We rent racing drones by the session at our own tracks, and our craft are crashed daily by beginners. We need a 5-inch FPV racing quadcopter, delivered assembled, without battery or radio handset.

1. Supply 2,000 a year, at a complete unit cost of no more than 250 euros.
2. Run from our four-cell packs, 14.8 V nominal and 16.8 V full, with XT60 connectors.
3. Give 10.5 N of standing thrust per rotor in bursts.
4. Weigh no more than 400 g without payload.
5. Carry 0.3 kg of battery and action camera, held by our 15 mm straps, through 8 g.
6. Fit a transport bay of 330 x 310 x 50 mm with propellers on and payload off.
7. Take our stock modules: control boards with M3 holes on a 30.5 mm square, a video transmitter with M2 holes on a 20 mm square, and a camera 22 mm wide with M2 threads in its sides.
8. Let track staff set the camera anywhere from level to 40 degrees upward.
9. Damage at one corner must not cost us the rest of the frame. Staff must be able to repair the frame there, or change a propeller, with hand tools and no soldering.
10. Our workshop must be able to renew worn motor bearings and keep the winding.
11. Children handle these craft. Broken structure must not leave splinters.
12. Propellers must not work loose during a day's flying.
13. Hold 2.4 GHz control and 5.8 GHz video across a 200 m track.
14. Work outdoors in dry, dusty conditions. Rain is not required.

---

**Six times its own weight**

At the brief's limits the craft flies at 0.4 + 0.3 = 0.7 kg, or 6.9 N. Four rotors at 10.5 N give 42 N, about six times that. The 8 g payload case is 0.3 x 9.81 x 8 = 24 N on the deck; it exceeds what the rotors can pull, so it also covers bumps. Crash forces are higher and unknown, so the frame must come apart in cheap pieces.

**Thrust from a 128 mm disc**

I choose three blades. A two-blade propeller of this diameter and chord would have to turn faster for the same thrust.

The disc area is 0.0129 m², so 10.5 N needs at least 10.5^1.5 / √(2 x 1.225 x 0.0129) = 191 W. At an assumed 60 % efficiency that is about 320 W, or 0.129 N m at 23,700 rpm. The 22 x 5 mm stator, wound for 2,300 rpm a volt, gives 4.15 mN m an ampere: 0.07 N m steady at 17 A. Full thrust takes 0.129 / 0.00415 = 31 A. A 30 A winding would stop at 0.125 N m, so winding and speed controller are rated for 35 A bursts, or 0.145 N m. That is enough down to an efficiency of 60 x 0.129 / 0.145 = 53 %, and has to be proved on a thrust stand. Steady thrust is nearer 10.5 x 0.07 / 0.129 = 5.7 N a rotor, and hover needs only 1.7 N. A larger stator would give more margin but put mass at the arm ends, so I keep this size. The propeller is driven directly.

**A wide X around a long body**

Camera, board stack and video transmitter sit in line between two decks 30 mm apart. This keeps the body narrow and the payload deck clear.

The motors stand on a 218 mm diagonal. In a square X, the discs would come within 77.1 - 64.1 = 13 mm of the centre line and strike the front standoffs, which reach 14.5 mm. Setting the arms at 41.5 degrees to the cross axis moves the disc edges out to 17.5 mm. A square X with that clearance needs a 231 mm diagonal and longer arms. The discs stay 16 mm apart lengthwise and 35 mm across.

**Four arms that come out singly**

A one-piece X plate has fewer joints, but one bent corner scraps it. I use four arms whose roots meet as wedges between the lower plate and a clamp plate. Two M3 screws hold each arm, driven from below into press nuts in the clamp plate. The outer screw runs on to carry the board stack. The nylon spacer sits above the nut, so no plastic lies in the arm's clamp.

**Metal that bends instead of splintering**

Carbon laminate would save roughly 35 g, but it splits into sharp fibres. Moulded nylon needs a tool and is far less stiff. I take 7075-T6 plate: 2 mm for the decks, 4 mm for the clamp, 5 mm for the arms, 1.5 mm for the camera's side plates. Flat parts milled from four thicknesses need no moulds, which serves the cost aim.

The arms are pocketed from below, saving about 5.5 g each. Where the pocket begins, the section modulus is about 31 mm³. Full thrust gives 10.5 x 74 / 31 = 25 MPa there, and the arm yields at about 503 x 31 / 74 = 210 N. In 6061, at 276 MPa, it would yield near 115 N. Tip deflection at full thrust is about 0.3 mm.

The clamp plate takes an upward blow. Full thrust presses on its edge with about 46 N, 5.4 mm from the nut. In 2 mm plate that would be about 53 MPa across the hole, with yield near 100 N at the motor, well before the arm. All four corners share it, so it is 4 mm thick: 100 x (4/2)² = 400 N, for 7.4 g more and stack spacers of only 2 mm. Its ends stop 27 mm from the centre, so that the motor leads clear the edge.

The lower plate takes a downward blow, and is still too weak. Full thrust turned downward would press on its edge with about 38 N, 10.5 mm from the screw. On a 12 mm strip across the hole that is 38 x 10.5 / 8 = 50 MPa, so it may yield near 105 N at the motor. By the same sum 3 mm would bear about 236 N, but that lifts everything above it; the screws, leads and mass have to be worked out again.

**A motor that opens from below**

Complete motors may cost less to buy. I build ours around a bought wound stator so that base, rotor and bearings can be stocked separately. The base and bell are turned and milled from 6061.

Two shielded 684 bearings sit against a step in the base. The 3.99 mm journal slides in them, and an M2 screw with a washer retains it. That screw is reached through the 7 mm hole in the arm, and then the rotor lifts off. Thrust passes through the washer into the lower bearing and onto the step. A squeezed O-ring preloads the pair.

Anticlockwise rotors have right-hand threads and clockwise rotors left-hand, so propeller drag tightens each nut. Red and black nuts tell the hands apart. The propellers are moulded in polycarbonate, which is tough; two hands mean two moulds, repaid by steady replacement demand.

**Setting the camera by hand**

Two side plates hold the camera by M2 screws on its tilt axis. Set screws in its second pair of holes ride in arc slots and stop the tilt at 0 and 45 degrees. Wave washers keep the clamp tight. A geared tilt would hold better, but nobody adjusts it in flight.

**Current low, aerials clear**

One four-channel speed controller sits lowest in the stack, so the motor leads are short and no electronics ride on the exposed arms. At 35 A a motor, its 1.9 milliohm transistors lose 4 x 2 x 0.0019 x 35² = 19 W. How long a burst the board bears in moving air has to be tested. The battery lead is two 12 AWG wires; each motor has three 20 AWG wires tied to its arm. The flight controller sits above, and its camera, receiver and video leads use plugs.

Metal decks block radio, so the video aerial points aft and its sleeve and whip start about 7 mm beyond the decks. The receiver lies behind the camera, between the decks, which is a compromise: it needs an aerial that ends outside them. A place clear of the propellers and straps, and a hold that survives crashes, have to be worked out.

**Build and repair sequence**

Arms and clamp go on the lower plate first, then transmitter, receiver, speed controller and motors. After soldering come the flight controller, standoffs, camera cage and top plate. Propellers go on last, after a powered test.

To change an arm, staff cut its tie, remove four motor screws, the root screw and the stack screw, lift the motor and slide the arm out. The motor stays on its leads. For refitting, the stack nut above is slackened so that the nylon post can follow the screw's thread.

**Check against the brief**

1. Cost: not costed. Flat plates, stock modules and bought stators serve it; our own motors and boards are the risk. The unit cost at 2,000 a year has to be worked out against the 250 euros before release.
2. Supply: met in bursts. The XT60 is rated 60 A, with 180 A bursts against our 4 x 35 = 140 A. Steadily, 4 x 17 = 68 A at full throttle would pass its 60 A, so a current limit in the speed controller has to be worked out.
3. Thrust: met by the estimate, with 0.145 N m at 35 A against the 0.129 needed. The efficiency is assumed, so it is to be tested.
4. Mass: about 380 g by estimate: 362 g of pieces, 14 g of leads and some 4 g of solder and small board parts. The fuse, the receiver aerial and a thicker lower plate must share the other 20 g; to be weighed.
5. Payload: the top plate sees about 38 MPa and yields at 503, so its strength is met. Strap grip is to be tested.
6. Bay: met, at 292 x 273 x 42 mm.
7. Modules: met, with M3 holes on a 30.5 mm square, M2 holes on a 20 mm square and side plates 22 mm apart.
8. Tilt: met, 0 to 45 degrees. Holding in a crash is to be tested.
9. Repair: arm and propeller changes are met. Damage limited to one corner is missed: the clamp plate outlasts the arm, at 400 N against 210 N, but the shared 2 mm lower plate may bend first under a downward blow. Both plates are to be tested. A new motor does need soldering.
10. Bearings: the layout allows it; drawing them out of their retaining compound without harming the winding is to be tried.
11. Splinters: met for the metal frame; propeller breakage is to be tested.
12. Propeller nuts: drag tightens them, but motor braking reverses the torque and leaves the nylon rings to hold. Shafts 2 mm shorter would bring the full thread only 0.6 mm into the red nuts' 1.6 mm ring; these bring it 1 mm past. To be tested.
13. Radio range: missed as long as the receiver's aerial is shut between the decks; control and video are then to be tested across the track.
14. Dust: shielded bearings help, but the windings are open. To be tested.

One trade-off remains: a bent arm stays bent.

The shaft's 0.03 mm press fit takes the bell's boss past yield, at about 400 MPa by an elastic sum against 276. Half that press would halve the stress; its tolerances and grip have to be worked out. Rotor and shaft are replaced together.

There is no fuse, so pulling the battery plug is the isolation. A crash could short the pack and start a fire before that, and protection against it is missed. The red battery lead needs a fuse that stands the 140 A burst yet opens on a short; its rating has to be tested with the four-cell packs, and its place near the plug worked out.

Open, not yet in the model that follows, and all holding up its release:
- battery fuse
- receiver aerial
- thicker lower plate
- lighter press fit of the shaft in the bell
- current limit in the speed controller

design.py (build123d, millimetres) builds the pieces and their assembly, and ends with product, the parts list, where each made piece names the folder of its shop programs. Its other words: bodies: what moves as one, the first standing still; joins: how the copies of a body hold; joints: a tree, each at 0 in the pose drawn; holds_by: the pair that keeps a setting, or hand, or load; flexible: thin and springy; stops: copies that meet at the end of a range; cables: drawn only; order: each copy with the way it comes from, and how far; show: about six seconds of the product at work; in_place: wound, tied or threaded where it sits; carries: the load of its use; yearly: how many are made in a year; spec: the ratings, loads, sizes and flows of such a product; drives: what moves each axis; tools: tool points with their payload; balances: it walks, flies, swims or balances. Part 1 of 2:

FILE: design.py
import functools
import math

from build123d import *

# The nose points to -y, the craft's left side to +x.

UP = (Align.CENTER, Align.CENTER, Align.MIN)
DOWN = (Align.CENTER, Align.CENTER, Align.MAX)

# Screws: head diameter, head height, key, key depth
BUTTON_M3 = (5.7, 1.65, 2, 1.1)  # ISO 7380
CAP_M3 = (5.5, 3, 2.5, 1.5)  # ISO 4762
CAP_M2 = (3.8, 2, 1.5, 1.1)  # ISO 4762
PAN_M2 = (4, 1.6)  # ISO 7045
M2, M3, M5, M8_FINE = 2, 3, 5, 8
PITCH = {M2: 0.4, M3: 0.5, M5: 0.8, M8_FINE: 0.5}
M2_HOLE, M3_HOLE = 2.2, 3.2
NUTS = {M2: (4, 1.6), M3: (5.5, 2.4)}  # ISO 4032: across flats, height

# Frame
WHEELBASE = 218
ARM_ANGLE = 41.5  # from the cross axis
MOTOR_R = WHEELBASE / 2
PLATE_T, CLAMP_T, ARM_T, SIDE_T = 2, 4, 5, 1.5
STANDOFF_D, STANDOFF_L, STANDOFF_CHAMFER = 5, 30, 0.3
STANDOFF_THREAD, STANDOFF_DRILLED = 7.5, 9
LOWER_Z = BUTTON_M3[1]  # the craft rests on its screw heads
DECK_Z = LOWER_Z + PLATE_T
ARM_TOP = DECK_Z + ARM_T
CLAMP_TOP = ARM_TOP + CLAMP_T
TOP_Z = DECK_Z + STANDOFF_L
STANDOFFS = [(side * x, y) for x, y in ((12, -72.5), (12, -27.5), (12.6, 24), (10, 65.7)) for side in (-1, 1)]
STACK = 30.5  # the standard board pattern, M3
STACK_HOLES = [(sx * STACK / 2, sy * STACK / 2) for sx in (-1, 1) for sy in (-1, 1)]
ROOT_SCREW_R = 10
PRESS_NUT_HOLE = 4.2
PRESS_NUT = (6, 1, PRESS_NUT_HOLE + 0.08, 1.9)  # flange diameter and height, knurled shank's mean diameter and length
WINDOW_R = 1  # corners of all windows

# Left halves of the outlines, from nose to tail: x, y, corner radius
LOWER_OUTLINE = [(0, -85.5, 4.5), (8, -76, 7), (15.3, -76, 3.3), (15.3, -32.5, 20), (26, -19, 3), (14.5, 0, 18), (26, 19, 3),
                 (14.5, 32, 14), (13.3, 69, 3.2), (7.5, 69, 3), (4, 64.5, 4)]
TOP_OUTLINE = [(8.4, -61.5, 8.2), (8.4, -76, 3.2), (15, -76, 3.2), (15, -31.5, 2), (17, -27.5, 5), (15, -23.5, 2),
               (15, -12, 2), (13.4, -9, 2), (13.4, 4, 2), (15, 7.5, 2),  # waist for the battery strap
               (15, 19.5, 2), (17.4, 24, 5), (15, 28.5, 2), (13.2, 69, 3.2), (7.6, 69, 3), (4, 62.5, 3), (3.8, 55.8, 3.4)]
CLAMP_OUTLINE = [(11, -17.5, 8), (16.4, -22.2, 3), (22.8, -14.9, 3), (17, -6, 12),  # its ends stay clear of the motor leads
                 (17, 6, 12), (22.8, 14.9, 3), (16.4, 22.2, 3), (11, 17.5, 8)]
# Windows on the centre line (left half), and windows in pairs (the left one)
TOP_WINDOWS = [[(0, -42), (7.4, -31), (0, -24.6)], [(7.6, -21), (0, -8.2)], [(0, 1), (7.2, 14)], [(0, 16.6), (7.2, 23), (0, 34.4)]]
TOP_WINDOW_PAIRS = [[(2, -51), (9.8, -61), (9.8, -40)], [(2, -3.5), (9.3, -14.5), (9.3, 8)], [(1.3, 46), (9.8, 31), (8.3, 58)]]
LOWER_WINDOWS = [[(0, -76), (6.8, -70), (0, -60.5)],
                 [(0, -32), (6, -26.5), (0, -21)], [(0, 11), (7, 18), (0, 29)], [(0, 31), (7, 38), (7, 51), (0, 58)]]
LOWER_WINDOW_PAIRS = [[(2, -51), (9.4, -61), (9.4, -41)]]

# Arm: x runs from the craft's centre to the motor
ARM_ROOT_W, ARM_NECK_W = 12.6, 10.4
ARM_ROOT_GAP, ARM_ROOT_START, ARM_ROOT_R = 0.1, 3, 1  # the four roots meet as wedges
PAD_D, BUMPER_D, BUMPER_REACH = 25.4, 10, 20
NECK_R, BUMPER_R = 14, 5
SHAFT_RELIEF = 7
MOUNT_NEAR, MOUNT_FAR = 16, 19  # the standard motor cross, M3
MOUNT_ANGLE = 45
# Pockets in the underside bring the aluminium arm near the weight of a carbon one
ARM_FLOOR, ARM_WALL, ARM_POCKET_R = 1.2, 1.5, 2.2
CHANNEL = ((32, 3.3), (95, ARM_WALL))  # along, width of each flange

# Side plate: x runs toward the nose (the craft's -y), y is the height over the lower plate
CAMERA_W = 22  # the standard mini camera bay
SIDE_X = (CAMERA_W + SIDE_T) / 2
TABS, TAB_L, TAB_H, TAB_RELIEF = (35, 66), 6.1, 1.9, 1.8
SLOT_L, SLOT_W = 7, 1.7  # the slots' round ends centre the tabs by their corners
SIDE_H = STANDOFF_L + 0.04  # the decks clamp the side plates
SIDE_NOSE = TABS[1] + TAB_L / 2
PIVOT_Y, PIVOT_H = -58, 16
PIVOT_Z = DECK_Z + PIVOT_H
SIDE_FRONT = [(SIDE_NOSE, 2.5, 2), (62.5, 10.8, 2), (62.5, 14.6, 1.2), (66, 16.8, 1), (66, 22, 2), (65, 24.5, 3), (SIDE_NOSE, 28, 1)]
SIDE_WINDOWS = [[(46.5, 6), (58.5, 6), (53, 15)], [(39.5, 26.5), (47, 16.5), (53, 26.5)], [(36, 10), (45.5, 10), (39, 18.5)]]
SIDE_ARC_R, SIDE_ARC_FROM, SIDE_ARC_W = 6.5, 62, 2.4  # the slot for the camera's second side hole

# Camera, about its pivot: the lens looks along -y
CAMERA_TILT, CAMERA_TILT_MAX = 20, 45
CAMERA_BODY, CAMERA_FRONT, CAMERA_BACK = 19, 3.5, 9
CAMERA_BOSS_D, CAMERA_THREAD = 6, 5
STOP_BOSS_D, STOP_L = 4.4, 6  # set screws, tight on the floors of their holes, that ride in the arc slots
STOP_OUT = STOP_L - CAMERA_THREAD
WAVE_WASHER_D, WAVE_WASHER_H = 5, 0.5  # DIN 137, keeps the clamp tight
HOLDER_D, HOLDER_L = 14, 2.5
LENS_D, LENS_FRONT, LENS_GLASS_D = 12, 11, 4
LENS_THREAD, LENS_SHANK = M8_FINE, 6

# Motor 2205: z = 0 on the arm, the leads leave toward -x
BELL_D = 27.9
BASE_H, BASE_FLOOR, BASE_WINDOW_H, BASE_RIM_ID = 4.5, 3, 3.2, 25.2
SPOKE_W, SPOKE_R = 8.5, 2.2
MOUNT_HOLES = [(d / 2 * math.cos(math.radians(a)), d / 2 * math.sin(math.radians(a)))
               for k, d in enumerate((MOUNT_NEAR, MOUNT_FAR) * 2) for a in [MOUNT_ANGLE + 90 * k]]
BEARING_ID, BEARING_OD, BEARING_W, INNER_RING_D, OUTER_RING_ID = 4, 9, 4, 5.6, 5.9  # 684
BALL_D, BALL_CIRCLE, BALL_PLAY = 1.3, 6.5, 0.02
BEARING_SEAT_D = BEARING_OD - 0.007  # a light press, N6
LOWER_BEARING_Z, TUBE_TOP, BEARING_STEP_D = 1, 10.6, 8
UPPER_BEARING_Z = TUBE_TOP - BEARING_W
TUBE_D, TUBE_SHOULDER_D = 10.8, 12
LEAD_IN = 0.3
GLUE = 0.04  # play on the diameter of bonded seats
STATOR_D, STATOR_H, STATOR_Z, SLOTS = 22, 5, 5.3, 12
YOKE_D, TOOTH_W, SHOE_W, SHOE_X = 13.2, 1.6, 4.4, 10.1
COIL_ROWS = ((6.9, 3.4, 7.2), (10, 5, 7.8))  # radius, width, height
LEAD_OUT_X, LEAD_OUT_D = -9.5, 1.2
RING_Z, RING_H, RING_ID = 4.8, 6.7, 26.1
POLES, AIR_GAP, MAGNET_ARC, MAGNET_H = 14, 0.25, 21, 5.4
BELL_Z = RING_Z + RING_H
SPIGOT_H, BELL_ID, BELL_ROOF = 1, 24.4, 14.2
FINGER_H, MAGNET_SEAT_ARC = 1.5, MAGNET_ARC + 0.4  # fingers on the spigot space the magnets
SPIGOT_D, BELL_BOTTOM = RING_ID - 0.02, BELL_Z - SPIGOT_H - FINGER_H
BELL_TOP, SEAT_Z, SEAT_D = 16.5, 17.2, 12
FINS, FIN_W, FIN_CHAMFER, VENT_Z, VENT_ID, VENT_R = 9, 1.8, 2, 12.3, 21.6, 1.3
HUB_BORE, HUB_PRESS, BOSS_D, BOSS_Z = 5.5, 0.03, 9, 12.5  # a boss under the roof holds the shaft square
# An O-ring between the shaft's collar and a shim on the upper inner ring takes up the tolerances and preloads both bearings with about 10 N
SHIM_BORE, SHIM_T, CORD, SQUEEZED = 4.1, 0.3, 1, 0.8
COLLAR_D, COLLAR_Z = 7.5, TUBE_TOP + SHIM_T + SQUEEZED
SHAFT_TOP, THREAD_Z, RELIEF_D, RELIEF_W = 33.6, 23.6, 3.9, 1.6  # the full thread reaches 1 mm past the nuts' nylon rings
JOURNAL_FIT = -0.01  # it slides in the bearings: with its screw out, the rotor lifts off
SHAFT_THREAD, SHAFT_DRILLED = 4.5, 5.7
WASHER_D, WASHER_T = 5.4, 0.5  # the screw clamps it on the shaft's end

# Propeller 5.1 inch, three blades, bore 5 for the M5 shaft
BLADES, HUB_D, HUB_H, PROP_BORE, HUB_DRAFT = 3, 13.5, 7, 5.03, 0.6
POCKET_R, POCKET_W, POCKET_H, POCKET_ARC = 4.6, 1.5, 5.4, 82
# radius; leading edge y, z; trailing edge y, z; thickness; thickness at the edges
BLADE_ROWS = [(5, 3.2, 4.6, -3.6, 1.9, 2.6, 1.4), (10, 5, 5.3, -5.3, 1.1, 2.3, 0.9), (16, 6.2, 5.8, -7, 0, 1.9, 0.6), (24, 6.8, 6.2, -8.5, -0.5, 1.7, 0.6),
              (32, 7, 6.2, -8.7, 0.2, 1.5, 0.6), (42, 6.2, 5.8, -8, 1.1, 1.4, 0.6), (52, 4.7, 5, -6.6, 1.6, 1.3, 0.6), (58, 3.3, 4.3, -5.4, 1.9, 1.2, 0.6),
              (62, 1.4, 3.7, -4.5, 2.1, 1.1, 0.6), (64, -2.4, 2.8, -4.3, 2.3, 0.9, 0.6)]
BLADE_ROOT_R, CAMBER = 0.8, 0.04
AEROFOIL = ((0, 0), (0.15, 0.4), (0.4, 0.85), (0.65, 1), (0.88, 0.7), (1, 0))  # share of the chord from the trailing edge, share of the thickness
PROP_NUT_AF, PROP_NUT_HEX, PROP_NUT_CROWN_D = 8, 5.4, 7.6
RED_NUT, BLACK_NUT = (10.4, 8), (11.8, 7.4)  # flange diameter, height
INSERT_D, INSERT_H, INSERT_SUNK = 6.4, 1.6, 0.2  # the nylon ring in the crown
# name, side in x, side in y, sense from above (1 anticlockwise), angle of a blade, angle of a fin
ROTORS = [("rear right", -1, 1, -1, -30, 27), ("front right", -1, -1, 1, 46, 5), ("rear left", 1, 1, 1, -10, 8), ("front left", 1, -1, -1, 2, 0)]

# Board stack
SPACER_D, SPACER_H = 6, 2  # plain: it stands on the press nut of the arm's outer screw
POST_H, POST_STUD, POST_THREAD = 6, 5, 5
BOARD_W, BOARD_R = 37, 3.2
ESC_T, FC_T = 1.6, 1.2
SPACER_Z = CLAMP_TOP + PRESS_NUT[1]
ESC_Z = SPACER_Z + SPACER_H
FC_Z = ESC_Z + ESC_T + POST_H
ESC_WING_X, ESC_WING_Y = 21.8, 12.2
ESC_TAB_X, ESC_TAB_Y = 9.6, 26.8
PHASE_X, PHASE_PITCH = 20.2, 3.9
PHASE_YS = [(k + 0.5) * PHASE_PITCH for k in range(3)]
BATTERY_PAD_X, BATTERY_PAD_Y = 6.2, 22.6
PHASE_SLOT, BATTERY_SLOT = (1.4, 2.5), (3.6, 4.8)  # plated, for the leads' bare ends
# The capacitor lies on a tongue of the board behind the battery pads, its vent free toward the tail
CAPACITOR_D, CAPACITOR_L, CAPACITOR_PITCH, CAPACITOR_WIRE, CAPACITOR_HOLE = 8, 20, 3.5, 0.6, 0.8
CAPACITOR_Y, CAPACITOR_BEND, TONGUE_Y = 27, 3, 41  # its holes, from them to the can, the tongue's end
CAPACITOR_PINS = [(side * CAPACITOR_PITCH / 2, CAPACITOR_Y) for side in (-1, 1)]
# JST SH, pitch 1: the mouth looks along -y
SH_PITCH, SH_H, SH_MOUTH, SH_BACK, SH_DEPTH, SH_NOSE_H, SH_PLUG_L = 1, 2.9, 2.6, 1.7, 3, 1.8, 2
PLUG_GRIP = 0.04
SH_EDGE = BOARD_W / 2 - 3.1
# pins, x, y, turn, on top
ESC_SOCKET = (8, 5.5, -SH_EDGE, 0, True)
FC_SOCKETS = {"esc": (8, -6, -SH_EDGE, 0, False), "camera": (3, 4.5, -SH_EDGE, 0, True),
              "gps": (5, -SH_EDGE, 3, -90, True), "led": (5, SH_EDGE, 6, 90, True),
              "receiver": (4, -4.5, -SH_EDGE, 0, True), "video": (6, 0, SH_EDGE, 180, True)}
USB_X, USB_Y = -15.8, -6.6
USB_W, USB_H, USB_MOUTH, USB_BACK, USB_SHELL = 7.5, 2.5, 3.4, 1.6, 0.3  # USB micro-B

# Video transmitter, receiver and antenna
VTX_PATTERN, VTX_Y, VTX_W, VTX_T = 20, 44.5, 25, 1.2  # the standard 20 mm pattern, M2
VTX_HOLES = [(sx * VTX_PATTERN / 2, VTX_Y + sy * VTX_PATTERN / 2) for sx in (-1, 1) for sy in (-1, 1)]
VTX_SPACER_D, VTX_SPACER_H = 4, 5
VTX_Z = DECK_Z + VTX_SPACER_H
VTX_CAN = (14, 13, 2)
COAX_AT, COAX_SOCKET_D, COAX_SOCKET_H = (-5.2, 9), 2, 1.2  # U.FL
ANTENNA_TURN = 7
ANTENNA_ROWS = [(4, 2.8), (10, 2.8), (11, 1.1), (23, 1.1), (24, 3), (26, 3), (27, 4), (37, 4), (38, 2.3), (45, 2.3)]  # along, diameter
COAX_Z = COAX_SOCKET_H + 0.3
BED_W, BED_H, BED_FROM, BED_TO = 4.2, 1.7, -2.4, 8  # black silicone that bonds plug and boot to the transmitter's board
RECEIVER, RECEIVER_Y = (16, 10, 3.5), -38.5

# Battery plug XT60: the leads enter at y = 0
XT_W, XT_H, XT_L, XT_PITCH, XT_PIN_D = 15.8, 8.2, 23.5, 7.2, 3.5
XT_COVER_L, XT_WAVE, XT_WALL, XT_MOUTH, XT_CUP_D = 9.5, 1.5, 0.8, 8, 4.4
XT_RIM_W, XT_RIM_H = 1, 0.35
XT_AT, XT_YAW, XT_RISE = (0.3, 92, 26.5), 8, 15

# Leads
MOTOR_WIRE, BATTERY_WIRE, SIGNAL_WIRE = 1.8, 4.2, 0.8  # 20, 12 and 28 AWG in silicone
WIRE_PITCH = 1.85
SLEEVE_FROM, SLEEVE_L, SLEEVE_T = 82, 14, 0.35
TIE_AT, TIE_W, TIE_T, TIE_HEAD = 38.5, 2.5, 0.8, (4.4, 3, 4.4)


def polar(r, angle):
    return r * math.cos(math.radians(angle)), r * math.sin(math.radians(angle))


def both_halves(half):
    """A closed outline from its half at +x."""
    return half + [(-x, *rest) for x, *rest in reversed(half) if x]


def rounded(corners, radius=WINDOW_R):
    """A face through the corners (x, y) or (x, y, radius)."""
    with BuildSketch() as shape:
        with BuildLine():
            FilletPolyline([c[:2] for c in corners], radius=[c[2] if len(c) > 2 else radius for c in corners], close=True)
        make_face()
    return shape.sketch


def windows(single, pairs):
    return [rounded(both_halves(w)) for w in single] + [rounded([(side * x, y) for x, y in w]) for w in pairs for side in (-1, 1)]


def turned(profile):
    """A solid of revolution about z through (diameter, z)."""
    with BuildPart() as part:
        with BuildSketch(Plane.XZ):
            with BuildLine():
                Polyline([(d / 2, z) for d, z in profile], close=True)
            make_face()
        revolve(axis=Axis.Z)
    return part.part


def tapped(size, thread, drilled):
    """Profile of a blind tapped hole from its mouth: (diameter, depth), ending in the drill's point."""
    core = size - PITCH[size]
    return [(size, 0), (size, thread), (core, thread), (core, drilled), (0, drilled + 0.3 * core)]


def hexagon(across_flats, height):
    """A hexagon with its corners turned off at both ends."""
    with BuildPart() as body:
        Cylinder(0.59 * across_flats, height, align=UP)
        chamfer(body.edges().filter_by(GeomType.CIRCLE), 0.08 * across_flats)
        with BuildSketch():
            RegularPolygon(across_flats / 2, 6, major_radius=False)
        extrude(amount=height, mode=Mode.INTERSECT)
    return body.part


ROOT_SCREWS = [(sx * x, sy * y) for x, y in [polar(ROOT_SCREW_R, ARM_ANGLE)] for _, sx, sy, *_ in ROTORS]
ARM_SCREWS = ROOT_SCREWS + STACK_HOLES
STOP_AT = polar(SIDE_ARC_R, 180 - SIDE_ARC_FROM)
CAMERA_HOLES = [(0, 0), STOP_AT]  # y and z of the two M2 holes in each side
TAB_SLOTS = [(side * SIDE_X, -along) for side in (-1, 1) for along in TABS]



def make_lower_plate():
    with BuildPart() as plate:
        with BuildSketch():
            add(rounded(both_halves(LOWER_OUTLINE)))
            add(windows(LOWER_WINDOWS, LOWER_WINDOW_PAIRS), mode=Mode.SUBTRACT)
            with Locations(TAB_SLOTS):
                SlotOverall(SLOT_L, SLOT_W, rotation=90, mode=Mode.SUBTRACT)
            with Locations(STANDOFFS + ARM_SCREWS):
                Circle(M3_HOLE / 2, mode=Mode.SUBTRACT)
            with Locations(VTX_HOLES):
                Circle(M2_HOLE / 2, mode=Mode.SUBTRACT)
        extrude(amount=PLATE_T)
    return plate.part


def make_top_plate():
    with BuildPart() as plate:
        with BuildSketch():
            add(rounded(both_halves(TOP_OUTLINE)))
            add(windows(TOP_WINDOWS, TOP_WINDOW_PAIRS), mode=Mode.SUBTRACT)
            with Locations(TAB_SLOTS):
                SlotOverall(SLOT_L, SLOT_W, rotation=90, mode=Mode.SUBTRACT)
            with Locations(STANDOFFS):
                Circle(M3_HOLE / 2, mode=Mode.SUBTRACT)
        extrude(amount=PLATE_T)
    return plate.part


def make_clamp_plate():
    with BuildPart() as plate:
        with BuildSketch():
            add(rounded(both_halves(CLAMP_OUTLINE)))
            with Locations(ARM_SCREWS):
                Circle(PRESS_NUT_HOLE / 2, mode=Mode.SUBTRACT)  # seats of the press nuts
        extrude(amount=CLAMP_T)
    return plate.part


def arm_width(along):
    return ARM_ROOT_W + (ARM_NECK_W - ARM_ROOT_W) * along / (MOTOR_R - PAD_D / 2)


def make_arm():
    """Front left and rear right, lying underside up."""
    # the root's flanks lie along the craft's two centre planes
    def flank(along, angle):
        return along, (along * math.sin(math.radians(angle)) - math.copysign(ARM_ROOT_GAP, angle)) / math.cos(math.radians(angle))

    def shoulder(angle):
        along = (ARM_ROOT_W / 2 * math.cos(math.radians(angle)) + ARM_ROOT_GAP) / abs(math.sin(math.radians(angle)))
        return along, math.copysign(arm_width(along) / 2, angle)

    left, right = 90 - ARM_ANGLE, -ARM_ANGLE
    end = arm_width(MOTOR_R) / 2
    bumper = MOTOR_R + BUMPER_REACH - BUMPER_D / 2
    edge = [(along, arm_width(along) / 2 - flange) for along, flange in CHANNEL]
    channel = rounded([(x, -y) for x, y in edge] + edge[::-1], ARM_POCKET_R)
    with BuildPart() as arm:
        with BuildSketch() as outline:
            add(rounded([flank(ARM_ROOT_START, right), shoulder(right), (MOTOR_R, -end), (MOTOR_R, end), shoulder(left), flank(ARM_ROOT_START, left)], ARM_ROOT_R))
            with Locations((MOTOR_R, 0)):
                Circle(PAD_D / 2)
            with Locations((bumper, 0)):
                Circle(BUMPER_D / 2)
            corners = [v for v in outline.vertices() if abs(math.hypot(v.X - MOTOR_R, v.Y) - PAD_D / 2) < 0.01 and abs(v.Y) > 1]
            fillet([v for v in corners if v.X < MOTOR_R], NECK_R)
            fillet([v for v in outline.vertices() if any((v - c).center().length < 0.01 for c in corners)], BUMPER_R)
            with Locations((ROOT_SCREW_R, 0), polar(STACK / math.sqrt(2), 45 - ARM_ANGLE)):
                Circle(M3_HOLE / 2, mode=Mode.SUBTRACT)
            with Locations((MOTOR_R, 0)):
                Circle(SHAFT_RELIEF / 2, mode=Mode.SUBTRACT)
                with PolarLocations((MOUNT_NEAR + MOUNT_FAR) / 4, 4, MOUNT_ANGLE):  # slots, so that the motor fits either way round
                    SlotCenterToCenter((MOUNT_FAR - MOUNT_NEAR) / 2, M3_HOLE, mode=Mode.SUBTRACT)
        extrude(amount=ARM_T)
        with BuildSketch(Plane.XY.offset(ARM_FLOOR)):
            add(channel)
            for angle, reach in zip(range(0, 360, 90), (BUMPER_REACH, *[PAD_D / 2] * 3)):  # between the motor screws
                start, stop = SHAFT_RELIEF / 2 + ARM_WALL, reach - ARM_WALL
                with Locations(Pos(MOTOR_R, 0) * Pos(*polar((start + stop) / 2, angle))):
                    SlotOverall(stop - start, 2 * ARM_POCKET_R, rotation=angle)
        extrude(amount=ARM_T, mode=Mode.SUBTRACT)
    return arm.part


def make_mirrored_arm():
    """Front right and rear left."""
    return mirror(make_arm(), Plane.XZ)


def make_side_plate():
    rear, front = TABS[0] - TAB_L / 2, SIDE_NOSE
    inner = (TABS[0] + TAB_L / 2, TABS[1] - TAB_L / 2)
    play = math.degrees((SIDE_ARC_W - M2) / 2 / SIDE_ARC_R)

    def deck(height, out):
        return [(rear, height + out, 0.4), (inner[0], height + out, 0.4), (inner[0], height, 0), (inner[1], height, 0), (inner[1], height + out, 0.4), (front, height + out, 0.4)]

    with BuildPart() as plate:
        with BuildSketch():
            add(rounded(deck(0, -TAB_H) + SIDE_FRONT + deck(SIDE_H, TAB_H)[::-1]))
            with Locations([(x, y) for x in (inner[0] + TAB_RELIEF / 2, inner[1] - TAB_RELIEF / 2) for y in (0, SIDE_H)]):
                Circle(TAB_RELIEF / 2, mode=Mode.SUBTRACT)
            add([rounded(w) for w in SIDE_WINDOWS], mode=Mode.SUBTRACT)
            with Locations((-PIVOT_Y, PIVOT_H)):
                Circle(M2_HOLE / 2, mode=Mode.SUBTRACT)
            with BuildLine(mode=Mode.PRIVATE) as arc:
                CenterArc((-PIVOT_Y, PIVOT_H), SIDE_ARC_R, SIDE_ARC_FROM + play, CAMERA_TILT_MAX - 2 * play)
            SlotArc(arc.edge(), SIDE_ARC_W, mode=Mode.SUBTRACT)
        extrude(amount=SIDE_T)
    return plate.part


def make_standoff():
    with BuildPart() as post:
        Cylinder(STANDOFF_D / 2, STANDOFF_L, align=UP)  # diamond knurl all along
        chamfer(post.edges().filter_by(GeomType.CIRCLE), STANDOFF_CHAMFER)
        hole = [(0, 0), *tapped(M3, STANDOFF_THREAD, STANDOFF_DRILLED)]
        add([turned(hole), turned([(d, STANDOFF_L - z) for d, z in hole])], mode=Mode.SUBTRACT)
    return post.part


# ---- Motor

def base_window():
    """The opening between two spokes, toward +x."""
    apex = SPOKE_W / 2 * math.sqrt(2)
    return rounded([(apex, 0, SPOKE_R), (apex + BELL_D / 2, -BELL_D / 2, 0), (apex + BELL_D / 2, BELL_D / 2, 0)])


def make_motor_base():
    seat_top = LOWER_BEARING_Z + BEARING_W
    with BuildPart() as base:
        add(turned([(BEARING_SEAT_D + 2 * LEAD_IN, 0), (BELL_D, 0), (BELL_D, BASE_H), (BASE_RIM_ID, BASE_H), (BASE_RIM_ID, BASE_FLOOR),
                    (TUBE_SHOULDER_D, BASE_FLOOR), (TUBE_SHOULDER_D, STATOR_Z), (TUBE_D, STATOR_Z),  # shoulder and tube for the stator
                    (TUBE_D, TUBE_TOP - LEAD_IN), (TUBE_D - 2 * LEAD_IN, TUBE_TOP),
                    (BEARING_SEAT_D + 2 * LEAD_IN, TUBE_TOP), (BEARING_SEAT_D, TUBE_TOP - LEAD_IN), (BEARING_SEAT_D, UPPER_BEARING_Z),  # seats of the 684 bearings
                    (BEARING_STEP_D, UPPER_BEARING_Z), (BEARING_STEP_D, seat_top), (BEARING_SEAT_D, seat_top), (BEARING_SEAT_D, LEAD_IN)]))
        window = base_window()
        with BuildSketch():
            with PolarLocations(0, 4):
                add(window)
        extrude(amount=BASE_WINDOW_H, mode=Mode.SUBTRACT)
        with Locations(MOUNT_HOLES):
            Cylinder(M3 / 2, BASE_FLOOR, align=UP, mode=Mode.SUBTRACT)
    return base.part


def bell_vent():
    """The opening between two fins, toward +x."""
    with BuildSketch() as vent:
        apex = FIN_W / 2 / math.sin(math.pi / FINS)
        with Locations((apex, 0)):
            Polygon((0, 0), polar(BELL_D / 2 + 2, -180 / FINS), polar(BELL_D / 2 + 2, 180 / FINS), align=None)
        Circle(VENT_ID / 2, mode=Mode.SUBTRACT)
        fillet([v for v in vent.vertices() if abs(math.hypot(v.X, v.Y) - VENT_ID / 2) < 0.01 and abs(v.Y) > 1], VENT_R)
    return vent.sketch


def make_bell():
    with BuildPart() as bell:
        add(turned([(BELL_ID, BELL_BOTTOM), (SPIGOT_D - 2 * LEAD_IN, BELL_BOTTOM), (SPIGOT_D, BELL_BOTTOM + LEAD_IN), (SPIGOT_D, BELL_Z), (BELL_D, BELL_Z),
                    (BELL_D, BELL_TOP - FIN_CHAMFER), (BELL_D - 2 * FIN_CHAMFER, BELL_TOP), (SEAT_D, BELL_TOP), (SEAT_D, SEAT_Z),
                    (HUB_BORE, SEAT_Z), (HUB_BORE, BOSS_Z + LEAD_IN), (HUB_BORE + 2 * LEAD_IN, BOSS_Z), (BOSS_D, BOSS_Z), (BOSS_D, BELL_ROOF), (BELL_ID, BELL_ROOF)]))
        vent = bell_vent()
        with BuildSketch(Plane.XY.offset(VENT_Z)):
            with PolarLocations(0, FINS, 180 / FINS):
                add(vent)
        extrude(amount=SEAT_Z - VENT_Z, mode=Mode.SUBTRACT)
        with BuildSketch(Plane.XY.offset(BELL_BOTTOM)):  # a seat for each magnet
            with PolarLocations(0, POLES, MAGNET_ARC / 2):
                Polygon(*(polar(r, side * MAGNET_SEAT_ARC / 2) for r, side in ((STATOR_D / 2, -1), (BELL_D / 2, -1), (BELL_D / 2, 1), (STATOR_D / 2, 1))), align=None)
        extrude(amount=FINGER_H, mode=Mode.SUBTRACT)
    return bell.part


def make_flux_ring():
    with BuildPart() as ring:
        with BuildSketch(Plane.XY.offset(RING_Z)):
            Circle(BELL_D / 2)
            Circle(RING_ID / 2, mode=Mode.SUBTRACT)
        extrude(amount=RING_H)
    return ring.part


def make_shaft():
    """Both hands: the threads are plain."""
    journal, seat, hub_top = BEARING_ID + JOURNAL_FIT, HUB_BORE + HUB_PRESS, SEAT_Z - LEAD_IN
    with BuildPart() as shaft:
        add(turned([(0, LOWER_BEARING_Z), (journal - 2 * LEAD_IN, LOWER_BEARING_Z), (journal, LOWER_BEARING_Z + LEAD_IN), (journal, COLLAR_Z),
                    (COLLAR_D, COLLAR_Z), (COLLAR_D, BOSS_Z),  # the nut draws this collar against the bell
                    (seat, BOSS_Z), (seat, hub_top - LEAD_IN), (M5, hub_top),
                    (M5, THREAD_Z - RELIEF_W), (RELIEF_D, THREAD_Z - RELIEF_W), (RELIEF_D, THREAD_Z), (M5, THREAD_Z),
                    (M5, SHAFT_TOP - 2 * LEAD_IN), (M5 - 4 * LEAD_IN, SHAFT_TOP), (0, SHAFT_TOP)]))
        add(turned([(d, LOWER_BEARING_Z + z) for d, z in [(0, 0), *tapped(M2, SHAFT_THREAD, SHAFT_DRILLED)]]), mode=Mode.SUBTRACT)
    return shaft.part


def make_stator_core():
    with BuildPart() as core:
        with BuildSketch(Plane.XY.offset(STATOR_Z)):
            with PolarLocations(STATOR_D / 4, SLOTS):
                Rectangle(STATOR_D / 2, TOOTH_W)
            with PolarLocations(SHOE_X + 1, SLOTS):
                Rectangle(2, SHOE_W)
            Circle(STATOR_D / 2, mode=Mode.INTERSECT)
            Circle(YOKE_D / 2)
            Circle((TUBE_D + GLUE) / 2, mode=Mode.SUBTRACT)
        extrude(amount=STATOR_H)
    return core.part


def make_stator_winding():
    middle = STATOR_Z + STATOR_H / 2
    with BuildPart() as coil:
        for radius, width, height in COIL_ROWS:
            with BuildSketch(Plane.YZ.offset(radius)):
                with Locations((0, middle)):
                    RectangleRounded(width, height, 0.4 * width)
        loft()
        with Locations((0, 0, middle)):
            Box(STATOR_D, TOOTH_W, STATOR_H, mode=Mode.SUBTRACT)
    with BuildPart() as winding:
        with PolarLocations(0, SLOTS):
            add(coil.part)
        with BuildSketch(Plane.XY.offset(STATOR_Z - 0.8)):  # the wires from coil to coil
            Circle(COIL_ROWS[0][0] + 1.2)
            Circle(COIL_ROWS[0][0] + 0.6, mode=Mode.SUBTRACT)
        extrude(amount=0.6)
        with Locations([(LEAD_OUT_X, k * WIRE_PITCH, STATOR_Z - 0.1) for k in (-1, 0, 1)]):  # the three phase ends
            Cylinder(LEAD_OUT_D / 2, STATOR_Z - 0.7, align=DOWN)
    return winding.part


def make_magnet():
    top, inside, outside = BELL_Z - SPIGOT_H, STATOR_D / 2 + AIR_GAP, (RING_ID - GLUE) / 2
    with BuildPart() as magnet:
        with BuildSketch(Plane.XZ):
            with Locations((inside, top)):
                Rectangle(outside - inside, MAGNET_H, align=(Align.MIN, Align.MAX))
        revolve(axis=Axis.Z, revolution_arc=MAGNET_ARC)
    return magnet.part


def make_sleeve(outside, bore, height):
    """A plain bought ring: washer or spacer."""
    with BuildPart() as ring:
        Cylinder(outside / 2, height, align=UP)
        Cylinder(bore / 2, height, align=UP, mode=Mode.SUBTRACT)
    return ring.part


def make_o_ring():
    with BuildPart() as ring:
        Torus((BEARING_ID + CORD) / 2, CORD / 2)
    return ring.part


def make_outer_ring():
    """With the shields and the row of balls."""
    with BuildPart() as ring:
        Cylinder(BEARING_OD / 2, BEARING_W, align=UP)
        chamfer(ring.edges().filter_by(GeomType.CIRCLE), 0.15)
        Cylinder(OUTER_RING_ID / 2, BEARING_W, align=UP, mode=Mode.SUBTRACT)
        with Locations((0, 0, BEARING_W / 2)):
            Torus(BALL_CIRCLE / 2, BALL_D / 2)
    return ring.part


def make_inner_ring():
    with BuildPart() as ring:
        add(make_sleeve(INNER_RING_D, BEARING_ID, BEARING_W))
        with Locations((0, 0, BEARING_W / 2)):  # the raceway
            Torus(BALL_CIRCLE / 2, (BALL_D + BALL_PLAY) / 2, mode=Mode.SUBTRACT)
    return ring.part


# ---- Propeller

def blade_line(row, lift):
    """Points of one blade section from the trailing to the leading edge: lift 1 its back, -1 its face, 0 its camber line."""
    x, lead_y, lead_z, trail_y, trail_z, thick, edge = row
    chord = math.hypot(lead_y - trail_y, lead_z - trail_z)
    return [(x, trail_y + (lead_y - trail_y) * s,
             trail_z + (lead_z - trail_z) * s + CAMBER * chord * 4 * s * (1 - s) + lift * (edge + (thick - edge) * share) / 2) for s, share in AEROFOIL]


@functools.cache
def blade():
    sections = []
    for row in BLADE_ROWS:
        back, face = blade_line(row, 1), blade_line(row, -1)
        sections.append(Wire([Edge.make_spline([Vector(p) for p in back], parameters=[s for s, _ in AEROFOIL]), Edge.make_line(back[-1], face[-1]),
                              Edge.make_spline([Vector(p) for p in face], parameters=[s for s, _ in AEROFOIL]), Edge.make_line(face[0], back[0])]))
    return Solid.make_loft(sections)


def hub():
    top_d = HUB_D - 2 * HUB_H * math.tan(math.radians(HUB_DRAFT))
    return turned([(0, 0), (HUB_D, 0), (top_d, HUB_H - LEAD_IN), (top_d - 2 * LEAD_IN, HUB_H), (0, HUB_H)])


def bladed_hub():
    """Each blade thickens toward its root and blends into the hub all round."""
    with BuildPart() as body:
        add(hub(), rotation=(0, 0, 180 / BLADES))
        with PolarLocations(0, BLADES):
            add(blade())
        roots = [e for e in body.edges().filter_by(GeomType.BSPLINE) if math.hypot(e.center().X, e.center().Y) < HUB_D]
        fillet(roots, BLADE_ROOT_R)
    return body.part


def make_propeller_ccw():
    body, pockets = bladed_hub(), hub_pockets()
    with BuildPart() as propeller:
        add(body)
        add(pockets, mode=Mode.SUBTRACT)
        Cylinder(PROP_BORE / 2, HUB_H, align=UP, mode=Mode.SUBTRACT)  # reamed, which takes away the central gate
    return propeller.part


def hub_pockets():
    """The three pockets, which the mould's core forms."""
    lean = 2 * math.tan(math.radians(HUB_DRAFT))
    with BuildPart() as pocket:
        for z in (0, POCKET_H):
            with BuildSketch(Plane.XY.offset(z)):
                with BuildLine(mode=Mode.PRIVATE) as arc:
                    CenterArc((0, 0), POCKET_R, (360 / BLADES - POCKET_ARC) / 2, POCKET_ARC)  # a rib stays behind each blade
                SlotArc(arc.edge(), POCKET_W - lean * z)
        loft()
    with BuildPart() as pockets:
        with PolarLocations(0, BLADES):
            add(pocket.part)
    return pockets.part


def make_propeller_cw():
    return mirror(make_propeller_ccw(), Plane.XZ)


def make_propeller_nut(flange_d, height):
    with BuildPart() as nut:
        add(turned([(0, 0), (flange_d, 0), (flange_d, 0.9), (PROP_NUT_AF - 0.2, 1.9), (0, 1.9)]))
        add(hexagon(PROP_NUT_AF, PROP_NUT_HEX))
        Cylinder(PROP_NUT_CROWN_D / 2, height, align=UP)  # the crown holds the nylon ring
        fillet(nut.edges().group_by(Axis.Z)[-1], 0.5)
        Cylinder(M5 / 2, height, align=UP, mode=Mode.SUBTRACT)
        with Locations((0, 0, height)):
            Cylinder(INSERT_D / 2, INSERT_H + INSERT_SUNK, align=DOWN, mode=Mode.SUBTRACT)
    return nut.part


# ---- Boards and what plugs into them

def make_speed_controller():
    half = BOARD_W / 2
    corners = [(half, -half, BOARD_R), (half, -ESC_WING_Y, 1), (ESC_WING_X, -ESC_WING_Y, 1), (ESC_WING_X, ESC_WING_Y, 1), (half, ESC_WING_Y, 1),
               (half, half, BOARD_R), (ESC_TAB_X, half, 1), (ESC_TAB_X, ESC_TAB_Y, 1.5), (CAPACITOR_D / 2, ESC_TAB_Y, 1), (CAPACITOR_D / 2, TONGUE_Y, 1.5)]
    with BuildPart() as board:
        with BuildSketch():
            add(rounded(both_halves(corners)))
            with Locations(STACK_HOLES):
                Circle(M3_HOLE / 2, mode=Mode.SUBTRACT)
            with GridLocations(2 * PHASE_X, PHASE_PITCH, 2, 2 * len(PHASE_YS)):
                SlotOverall(PHASE_SLOT[1], PHASE_SLOT[0], rotation=90, mode=Mode.SUBTRACT)
            with Locations((-BATTERY_PAD_X, BATTERY_PAD_Y), (BATTERY_PAD_X, BATTERY_PAD_Y)):
                SlotOverall(BATTERY_SLOT[1], BATTERY_SLOT[0], rotation=90, mode=Mode.SUBTRACT)
            with Locations(CAPACITOR_PINS):
                Circle(CAPACITOR_HOLE / 2, mode=Mode.SUBTRACT)
        extrude(amount=ESC_T)
    return board.part


def make_flight_controller():
    with BuildPart() as board:
        with BuildSketch():
            RectangleRounded(BOARD_W, BOARD_W, BOARD_R)
            with Locations(STACK_HOLES):
                Circle(M3_HOLE / 2, mode=Mode.SUBTRACT)
        extrude(amount=FC_T)
    return board.part


def make_socket(pins):
    with BuildPart() as socket:
        with Locations((0, -SH_MOUTH, 0)):
            Box(pins * SH_PITCH + 2, SH_MOUTH + SH_BACK, SH_H, align=(Align.CENTER, Align.MIN, Align.MIN))
        with Locations((0, -SH_MOUTH, SH_H / 2)):
            Box(pins * SH_PITCH + 0.6, SH_DEPTH, SH_NOSE_H, align=(Align.CENTER, Align.MIN, Align.CENTER), mode=Mode.SUBTRACT)
        with Locations([(side * (pins * SH_PITCH + 2) / 2, 1.2 - SH_MOUTH, 0) for side in (-1, 1)]):  # recesses of the two solder tabs
            Box(0.5, 1.2, SH_H - 0.7, align=UP, mode=Mode.SUBTRACT)
    return socket.part


def make_plug(pins):
    with BuildPart() as plug:
        with Locations((0, -SH_MOUTH, SH_H / 2)):
            Box(pins * SH_PITCH + 0.6 + PLUG_GRIP, SH_DEPTH, SH_NOSE_H + PLUG_GRIP, align=(Align.CENTER, Align.MIN, Align.CENTER))
            Box(pins * SH_PITCH + 1.6, SH_PLUG_L, SH_H - 0.4, align=(Align.CENTER, Align.MAX, Align.CENTER))
    return plug.part


def make_usb_socket():
    def section(inset):
        w, low, high = USB_W / 2 - inset, inset, USB_H - inset
        return rounded(both_halves([(w - 0.9, low), (w, low + 0.9), (w, high)]), 0.3)

    shell, mouth = section(0), section(USB_SHELL)
    with BuildPart() as socket:
        with BuildSketch(Plane.XZ.offset(USB_MOUTH)):
            add(shell)
        extrude(amount=USB_MOUTH + USB_BACK, dir=(0, 1, 0))
        with BuildSketch(Plane.XZ.offset(USB_MOUTH)):
            add(mouth)
            with Locations((0, 0.62 * USB_H)):
                Rectangle(5, 0.6, mode=Mode.SUBTRACT)  # the tongue
        extrude(amount=3.5, dir=(0, 1, 0), mode=Mode.SUBTRACT)
        with Locations([(side * 2.2, 1.6 - USB_MOUTH, USB_H) for side in (-1, 1)]):  # windows for the plug's latches
            Box(0.7, 1.1, USB_SHELL, align=DOWN, mode=Mode.SUBTRACT)
    return socket.part


def make_capacitor():
    """Lying along y on z = 0, its leads bent down at y = 0."""
    axis, tip = CAPACITOR_D / 2, -ESC_T - 0.8
    with BuildPart() as can:
        with BuildSketch(Plane.XZ.offset(-CAPACITOR_BEND)):
            with Locations((0, axis)):
                Circle(CAPACITOR_D / 2)
        extrude(amount=-CAPACITOR_L)
        fillet(can.edges().filter_by(GeomType.CIRCLE), 0.5)
        for x, _ in CAPACITOR_PINS:
            with BuildLine():
                FilletPolyline((x, 0, tip), (x, 0, axis), (x, CAPACITOR_BEND + 1, axis), radius=1)
            with BuildSketch(Plane.XY.offset(tip)):
                with Locations((x, 0)):
                    Circle(CAPACITOR_WIRE / 2)
            sweep()
    return can.part


def make_video_transmitter():
    with BuildPart() as module:
        with BuildSketch():
            RectangleRounded(VTX_W, VTX_W, 2.4)
            with Locations((-VTX_W / 2, 0), (VTX_W / 2, 0)):
                RectangleRounded(6, VTX_PATTERN - 5, 2, mode=Mode.SUBTRACT)
            with GridLocations(VTX_PATTERN, VTX_PATTERN, 2, 2):
                Circle(M2_HOLE / 2, mode=Mode.SUBTRACT)
        extrude(amount=VTX_T)
        with Locations((0, -0.5, VTX_T)):
            Box(*VTX_CAN, align=UP)  # shield over the radio stage
        with Locations((*COAX_AT, VTX_T)):
            Cylinder(COAX_SOCKET_D / 2, COAX_SOCKET_H, align=UP)
    return module.part


def make_antenna_plug():
    with BuildPart() as plug:
        Cylinder(1.5, COAX_SOCKET_H + 1, align=UP)
        with Locations((0, 0, COAX_Z)):
            Box(1.6, ANTENNA_ROWS[0][0], 1.4, align=(Align.CENTER, Align.MIN, Align.CENTER))
        Cylinder((COAX_SOCKET_D - PLUG_GRIP) / 2, COAX_SOCKET_H, align=UP, mode=Mode.SUBTRACT)
    return plug.part


def make_antenna():
    """Boot, coaxial lead, sleeve and whip, along z."""
    with BuildPart() as antenna:
        add(turned([(0, ANTENNA_ROWS[0][0]), *[(d, along) for along, d in ANTENNA_ROWS], (0, ANTENNA_ROWS[-1][0])]))
        fillet(antenna.edges().group_by(Axis.Z)[-1], 0.7)
    return antenna.part


def make_antenna_bed():
    held = [make_antenna_plug(), Pos(0, 0, COAX_Z) * Rot(-90, 0, 0) * make_antenna()]
    with BuildPart() as bed:
        with BuildSketch():
            with Locations((0, (BED_FROM + BED_TO) / 2)):
                SlotOverall(BED_TO - BED_FROM, BED_W, rotation=90)
        extrude(amount=BED_H)
        fillet(bed.edges().group_by(Axis.Z)[-1], 0.4)
        add(held, mode=Mode.SUBTRACT)
        Cylinder(COAX_SOCKET_D / 2, BED_H, align=UP, mode=Mode.SUBTRACT)
    return bed.part


def make_receiver():
    with BuildPart() as module:
        Box(*RECEIVER, align=UP)
        fillet(module.edges().filter_by(Axis.X), 1)  # shrink sleeve
    return module.part


def make_camera():
    with BuildPart() as case:
        with BuildSketch(Plane.XZ.offset(CAMERA_FRONT)):
            RectangleRounded(CAMERA_BODY, CAMERA_BODY, 3)
        extrude(amount=CAMERA_FRONT + CAMERA_BACK, dir=(0, 1, 0))
        chamfer(case.faces().sort_by(Axis.Y)[0].edges(), 2.4)
        with BuildSketch(Plane.XZ.offset(CAMERA_FRONT)):
            Circle(HOLDER_D / 2)
        extrude(amount=HOLDER_L)
        Cylinder(CAMERA_BOSS_D / 2, CAMERA_W, rotation=(0, 90, 0))
        with Locations((0, *STOP_AT)):
            Cylinder(STOP_BOSS_D / 2, CAMERA_W, rotation=(0, 90, 0))
        with Locations([(side * (CAMERA_W - CAMERA_THREAD) / 2, y, z) for side in (-1, 1) for y, z in CAMERA_HOLES]):
            Cylinder(M2 / 2, CAMERA_THREAD, rotation=(0, 90, 0), mode=Mode.SUBTRACT)
        with BuildSketch(Plane.XZ.offset(CAMERA_FRONT + HOLDER_L)):  # the lens's thread, down to the sensor
            Circle(LENS_THREAD / 2)
        extrude(amount=-LENS_SHANK - 3, mode=Mode.SUBTRACT)
        with Locations((0, CAMERA_BACK, CAMERA_BODY / 4)):
            Box(6, 2, 3, align=(Align.CENTER, Align.MIN, Align.CENTER))  # the lead's plug
    return case.part


def make_lens():
    """Along z, from the holder's face."""
    length = LENS_FRONT - CAMERA_FRONT - HOLDER_L
    with BuildPart() as lens:
        add(turned([(0, -LENS_SHANK), (LENS_THREAD, -LENS_SHANK), (LENS_THREAD, 0), (LENS_D - 1.5, 0), (LENS_D - 1.5, 1.5), (LENS_D, 1.5),
                    (LENS_D, length - 0.4), (LENS_D - 0.8, length),
                    (LENS_D - 1.8, length), (LENS_D - 2.2, length - 0.3), (LENS_GLASS_D, length - 0.3), (LENS_GLASS_D - 1, length - 0.9), (0, length - 0.7)]))
    return lens.part


def plug_seam(beyond=0):
    """All that lies on the cover's side of its wavy joint with the plug, and so far beyond it."""
    y = XT_COVER_L + beyond
    return rounded(both_halves([(XT_W, -1, 0), (XT_W, y - 2, 0), (XT_W / 2 + 1, y - 2, 0), (XT_W / 2 - 2.4, y + 0.4, 3), (0, y - XT_WAVE, 8)]))


XT_PINS = [(side * XT_PITCH / 2, 0) for side in (-1, 1)]


def make_battery_plug():
    def section(inset):
        w, h = XT_W / 2 - inset, XT_H / 2 - inset
        return rounded([(-w, -h), (w - 2.4, -h), (w, 2.4 - h), (w, h - 2.4), (w - 2.4, h), (-w, h)], 0.5)  # the bevelled side is minus

    shell, mouth, rim, seam, rim_seam = section(0), section(XT_WALL), section(-XT_RIM_H), plug_seam(), plug_seam(XT_RIM_W)
    with BuildPart() as plug:
        with BuildSketch(Plane.XZ.offset(-XT_L)):  # a raised rim runs along the cover's edge
            add(rim)
        extrude(amount=XT_L)
        extrude(rim_seam, amount=XT_H, both=True, mode=Mode.INTERSECT)
        with BuildSketch(Plane.XZ.offset(-XT_L)):
            add(shell)
        extrude(amount=XT_L)
        with BuildSketch(Plane.XZ.offset(-XT_L)):
            with Locations(XT_PINS):
                Circle(XT_PIN_D / 2)
        extrude(amount=XT_L, mode=Mode.SUBTRACT)
        with BuildSketch(Plane.XZ.offset(-XT_L)):
            add(mouth)
        extrude(amount=XT_MOUTH, mode=Mode.SUBTRACT)
        extrude(seam, amount=XT_H, both=True, mode=Mode.SUBTRACT)
    return plug.part


def make_battery_plug_cover():
    seam = plug_seam()
    with BuildPart() as cover:
        with BuildSketch(Plane.XZ):
            RectangleRounded(XT_W + 0.4, XT_H + 0.4, 3)
        extrude(amount=-XT_COVER_L - 1)
        fillet(cover.faces().sort_by(Axis.Y)[0].edges(), 0.8)
        extrude(seam, amount=XT_H, both=True, mode=Mode.INTERSECT)
        with Locations([(0, y, side * (XT_H / 2 + 0.1)) for y in (2.2, 4.2, 6.2) for side in (-1, 1)]):  # finger ribs
            Cylinder(0.45, XT_W - 6.5, rotation=(0, 90, 0))
        with BuildSketch(Plane.XZ):
            with Locations(XT_PINS):
                Circle(XT_CUP_D / 2)
        extrude(amount=-XT_L, mode=Mode.SUBTRACT)
    return cover.part


def make_battery_contact():
    """Solder cup and pin, along z."""
    with BuildPart() as contact:
        add(turned([(0, 3), (XT_CUP_D, 3), (XT_CUP_D, XT_COVER_L - XT_WAVE), (XT_PIN_D, XT_COVER_L - XT_WAVE), (XT_PIN_D, XT_L - 1.6), (XT_PIN_D - 1.2, XT_L - 1), (0, XT_L - 1)]))
    return contact.part


# ---- Fasteners

def make_socket_screw(size, length, head):
    head_d, head_h, key, key_depth = head
    with BuildPart() as screw:
        with BuildSketch(Plane.XZ):
            with BuildLine():
                shank = [(0, head_h), (0, -length), (0.38 * size, -length), (size / 2, 0.12 * size - length), (size / 2, 0), (head_d / 2, 0)]
                if head == BUTTON_M3:
                    Polyline(*shank, (head_d / 2, 0.25))
                    RadiusArc((head_d / 2, 0.25), (0.62 * key, head_h), -0.55 * head_d)
                    Line((0.62 * key, head_h), (0, head_h))
                else:
                    Polyline(*shank, (head_d / 2, head_h - 0.2), (head_d / 2 - 0.2, head_h), close=True)
            make_face()
        revolve(axis=Axis.Z)
        with BuildSketch(Plane.XY.offset(head_h)):
            RegularPolygon(key / 2, 6, major_radius=False)
        extrude(amount=-key_depth, mode=Mode.SUBTRACT)
    return screw.part


def make_set_screw():
    with BuildPart() as screw:
        Cylinder(M2 / 2, STOP_L, align=DOWN)
        chamfer(screw.edges().group_by(Axis.Z)[0], 0.24)
        with BuildSketch():
            RegularPolygon(0.9 / 2, 6, major_radius=False)
        extrude(amount=-1.5, mode=Mode.SUBTRACT)
    return screw.part


def make_pan_screw(length):
    head_d, head_h = PAN_M2
    with BuildPart() as screw:
        Cylinder(head_d / 2, head_h, align=UP)
        fillet(screw.edges().group_by(Axis.Z)[-1], 0.85)
        Cylinder(M2 / 2, length, align=DOWN)
        with Locations((0, 0, head_h)):
            Box(2, 0.5, 1, align=DOWN, mode=Mode.SUBTRACT)
            Box(0.5, 2, 1, align=DOWN, mode=Mode.SUBTRACT)
    return screw.part


def make_nut(size):
    across_flats, height = NUTS[size]
    with BuildPart() as nut:
        add(hexagon(across_flats, height))
        Cylinder(size / 2, height, align=UP, mode=Mode.SUBTRACT)
    return nut.part


def make_press_nut():
    body_d, body_h, shank_d, shank_l = PRESS_NUT
    with BuildPart() as nut:
        add(turned([(M3, -shank_l), (shank_d, -shank_l), (shank_d, 0), (body_d, 0), (body_d, body_h), (M3, body_h)]))
    return nut.part


def make_stack_post():
    with BuildPart() as post:
        add(hexagon(NUTS[M3][0], POST_H))
        Cylinder(M3 / 2, POST_H + POST_STUD, align=UP)
        chamfer(post.edges().group_by(Axis.Z)[-1], 0.4)
        Cylinder(M3 / 2, POST_THREAD, align=UP, mode=Mode.SUBTRACT)
    return post.part


def make_lead_sleeve():
    inside = 2 * WIRE_PITCH + MOTOR_WIRE + 0.1, MOTOR_WIRE + 0.1
    with BuildPart() as sleeve:
        with BuildSketch(Plane.YZ):
            with Locations((0, inside[1] / 2 + SLEEVE_T)):
                SlotOverall(inside[0] + 2 * SLEEVE_T, inside[1] + 2 * SLEEVE_T)
                SlotOverall(*inside, mode=Mode.SUBTRACT)
        extrude(amount=SLEEVE_L)
    return sleeve.part

def make_cable_tie(head_below):
    """Drawn round the arm and its three leads; z = 0 is the arm's top."""
    beside = Pos(0, (arm_width(TIE_AT) + TIE_HEAD[1] + TIE_T) / 2, -ARM_T / 2)
    below = Pos(0, 0, -ARM_T - (TIE_HEAD[1] + TIE_T) / 2) * Rot(90, 0, 0)

    def loop(out):
        w = arm_width(TIE_AT - TIE_W / 2) / 2 + out
        return rounded(both_halves([(w, -ARM_T - out, out), (w, 0.5 * out, out), (WIRE_PITCH + 0.7 + 0.3 * out, MOTOR_WIRE + 0.25 + out, 1 + out)]))

    outside, inside = loop(TIE_T), loop(0)
    with BuildPart() as tie:
        with BuildSketch(Plane.YZ):
            add(outside)
            add(inside, mode=Mode.SUBTRACT)
        extrude(amount=TIE_W / 2, both=True)
        with BuildSketch(Plane((below if head_below else beside) * Rot(90, 0, 0))):
            RectangleRounded(TIE_HEAD[0], TIE_HEAD[2], 1.2)
        extrude(amount=TIE_HEAD[1] / 2, both=True)
    return tie.part


# ---- Places

def heading(sx, sy):
    x, y = polar(1, ARM_ANGLE)
    return math.degrees(math.atan2(sy * y, sx * x))


def on_board(socket, board_z, thickness):
    _, x, y, turn, on_top = socket
    return Pos(x, y, board_z + thickness * on_top) * Rot(0, 0, turn) * Rot(0, 0 if on_top else 180, 0)


OVER = Rot(180, 0, 0)
ARM_PLACES = [Pos(0, 0, ARM_TOP) * Rot(0, 0, heading(sx, sy)) for _, sx, sy, *_ in ROTORS]  # on each arm's top face
MOTORS = [arm * Pos(MOTOR_R, 0, 0) for arm in ARM_PLACES]
BELLS = [Pos(motor.position) * Rot(0, 0, fin) for motor, (*_, fin) in zip(MOTORS, ROTORS)]
PROPELLERS = {sense: [Pos(motor.position) * Rot(0, 0, angle) for motor, (*_, way, angle, _) in zip(MOTORS, ROTORS) if way == sense] for sense in (1, -1)}
CAMERA = Pos(0, PIVOT_Y, PIVOT_Z) * Rot(-CAMERA_TILT, 0, 0)
CAMERA_CLAMPS = [CAMERA * Rot(0, 90 * side, 0) * Pos(0, 0, SIDE_X + SIDE_T / 2) for side in (-1, 1)]
BATTERY_PLUG = Pos(XT_AT) * Rot(0, 0, XT_YAW) * Rot(XT_RISE, 0, 0)
ANTENNA = Pos(COAX_AT[0], VTX_Y + COAX_AT[1], VTX_Z + VTX_T) * Rot(0, 0, ANTENNA_TURN)
SOCKETS = {name: on_board(socket, FC_Z, FC_T) for name, socket in FC_SOCKETS.items()} | {"throttle": on_board(ESC_SOCKET, ESC_Z, ESC_T)}

if __name__ == "__main__":
    arm, mirrored_arm, side_plate, standoff = make_arm(), make_mirrored_arm(), make_side_plate(), make_standoff()
    base, bell, flux_ring, shaft = make_motor_base(), make_bell(), make_flux_ring(), make_shaft()
    core, winding, magnet = make_stator_core(), make_stator_winding(), make_magnet()
    outer_ring, inner_ring = make_outer_ring(), make_inner_ring()
    washer, shim, o_ring = make_sleeve(WASHER_D, M2_HOLE, WASHER_T), make_sleeve(INNER_RING_D, SHIM_BORE, SHIM_T), make_o_ring()
    propeller_ccw, propeller_cw = make_propeller_ccw(), make_propeller_cw()
    red_nut, black_nut = make_propeller_nut(*RED_NUT), make_propeller_nut(*BLACK_NUT)
    red_insert, black_insert = (make_sleeve(INSERT_D, M5, INSERT_H) for _ in range(2))
    deck_screw, root_screw, stack_screw = (make_socket_screw(M3, length, BUTTON_M3) for length in (8, 12, 20))
    motor_screw, small_screw, vtx_screw = make_socket_screw(M3, 8, CAP_M3), make_socket_screw(M2, 4, CAP_M2), make_pan_screw(12)
    camera_screw, wave_washer = make_socket_screw(M2, 6, CAP_M2), make_sleeve(WAVE_WASHER_D, M2_HOLE, WAVE_WASHER_H)
    stop_screw = make_set_screw()
    press_nut, stack_nut, vtx_nut, post = make_press_nut(), make_nut(M3), make_nut(M2), make_stack_post()
    spacer, vtx_spacer = make_sleeve(SPACER_D, M3_HOLE, SPACER_H), make_sleeve(VTX_SPACER_D, M2_HOLE, VTX_SPACER_H)
    sockets, plugs = {n: make_socket(n) for n in (3, 4, 5, 6, 8)}, {n: make_plug(n) for n in (3, 4, 6, 8)}
    sleeve, contact = make_lead_sleeve(), make_battery_contact()
    rear_tie, front_tie = make_cable_tie(False), make_cable_tie(True)
    bearing_heights = (LOWER_BEARING_Z, UPPER_BEARING_Z)
    assembly = Compound(children=[
        Pos(0, 0, LOWER_Z) * make_lower_plate(),  # Lower plate-1
        *[place * OVER * arm for place, (_, sx, sy, *_) in zip(ARM_PLACES, ROTORS) if sx != sy],  # Arm
        *[place * OVER * mirrored_arm for place, (_, sx, sy, *_) in zip(ARM_PLACES, ROTORS) if sx == sy],  # Mirrored arm
        Pos(0, 0, ARM_TOP) * make_clamp_plate(),  # Clamp plate-1
        Pos(0, 0, TOP_Z) * make_top_plate(),  # Top plate-1
        *[Plane((side * SIDE_X + SIDE_T / 2, 0, DECK_Z), (0, -1, 0), (-1, 0, 0)).location * side_plate for side in (-1, 1)],  # Side plate
        *[Pos(x, y, DECK_Z) * standoff for x, y in STANDOFFS],  # Standoff
        *[Pos(x, y, LOWER_Z) * OVER * deck_screw for x, y in STANDOFFS],  # Deck screw
        *[Pos(x, y, TOP_Z + PLATE_T) * deck_screw for x, y in STANDOFFS],  # Deck screw
        *[Pos(x, y, CLAMP_TOP) * press_nut for x, y in ARM_SCREWS],  # Press nut
        *[Pos(x, y, LOWER_Z) * OVER * root_screw for x, y in ROOT_SCREWS],  # Root screw
        *[motor * base for motor in MOTORS],  # Motor base
        *[motor * core for motor in MOTORS],  # Stator core
        *[motor * winding for motor in MOTORS],  # Stator winding
        *[motor * Pos(0, 0, z) * outer_ring for motor in MOTORS for z in bearing_heights],  # Bearing outer ring
        *[motor * Pos(0, 0, z) * inner_ring for motor in MOTORS for z in bearing_heights],  # Bearing inner ring
        *[motor * Pos(x, y, -ARM_T) * OVER * motor_screw for motor in MOTORS for x, y in MOUNT_HOLES],  # Motor screw
        *[place * bell for place in BELLS],  # Bell
        *[place * flux_ring for place in BELLS],  # Flux ring
        *[place * Rot(0, 0, k * 360 / POLES) * magnet for place in BELLS for k in range(POLES)],  # Magnet
        *[place * shaft for place in PROPELLERS[1]],  # Shaft RH
        *[place * shaft for place in PROPELLERS[-1]],  # Shaft LH
        *[place * Pos(0, 0, COLLAR_Z - SQUEEZED / 2) * o_ring for place in BELLS],  # Preload ring
        *[place * Pos(0, 0, TUBE_TOP) * shim for place in BELLS],  # Bearing shim
        *[place * Pos(0, 0, LOWER_BEARING_Z - WASHER_T) * washer for place in BELLS],  # Shaft washer
        *[place * Pos(0, 0, LOWER_BEARING_Z - WASHER_T) * OVER * small_screw for place in BELLS],  # Shaft screw
        *[place * Pos(0, 0, SEAT_Z) * propeller_ccw for place in PROPELLERS[1]],  # Propeller CCW
        *[place * Pos(0, 0, SEAT_Z) * propeller_cw for place in PROPELLERS[-1]],  # Propeller CW
        *[place * Pos(0, 0, SEAT_Z + HUB_H) * red_nut for place in PROPELLERS[1]],  # Propeller nut RH
        *[place * Pos(0, 0, SEAT_Z + HUB_H) * black_nut for place in PROPELLERS[-1]],  # Propeller nut LH
        *[place * Pos(0, 0, SEAT_Z + HUB_H + RED_NUT[1] - INSERT_SUNK - INSERT_H) * red_insert for place in PROPELLERS[1]],  # Nut insert RH
        *[place * Pos(0, 0, SEAT_Z + HUB_H + BLACK_NUT[1] - INSERT_SUNK - INSERT_H) * black_insert for place in PROPELLERS[-1]],  # Nut insert LH
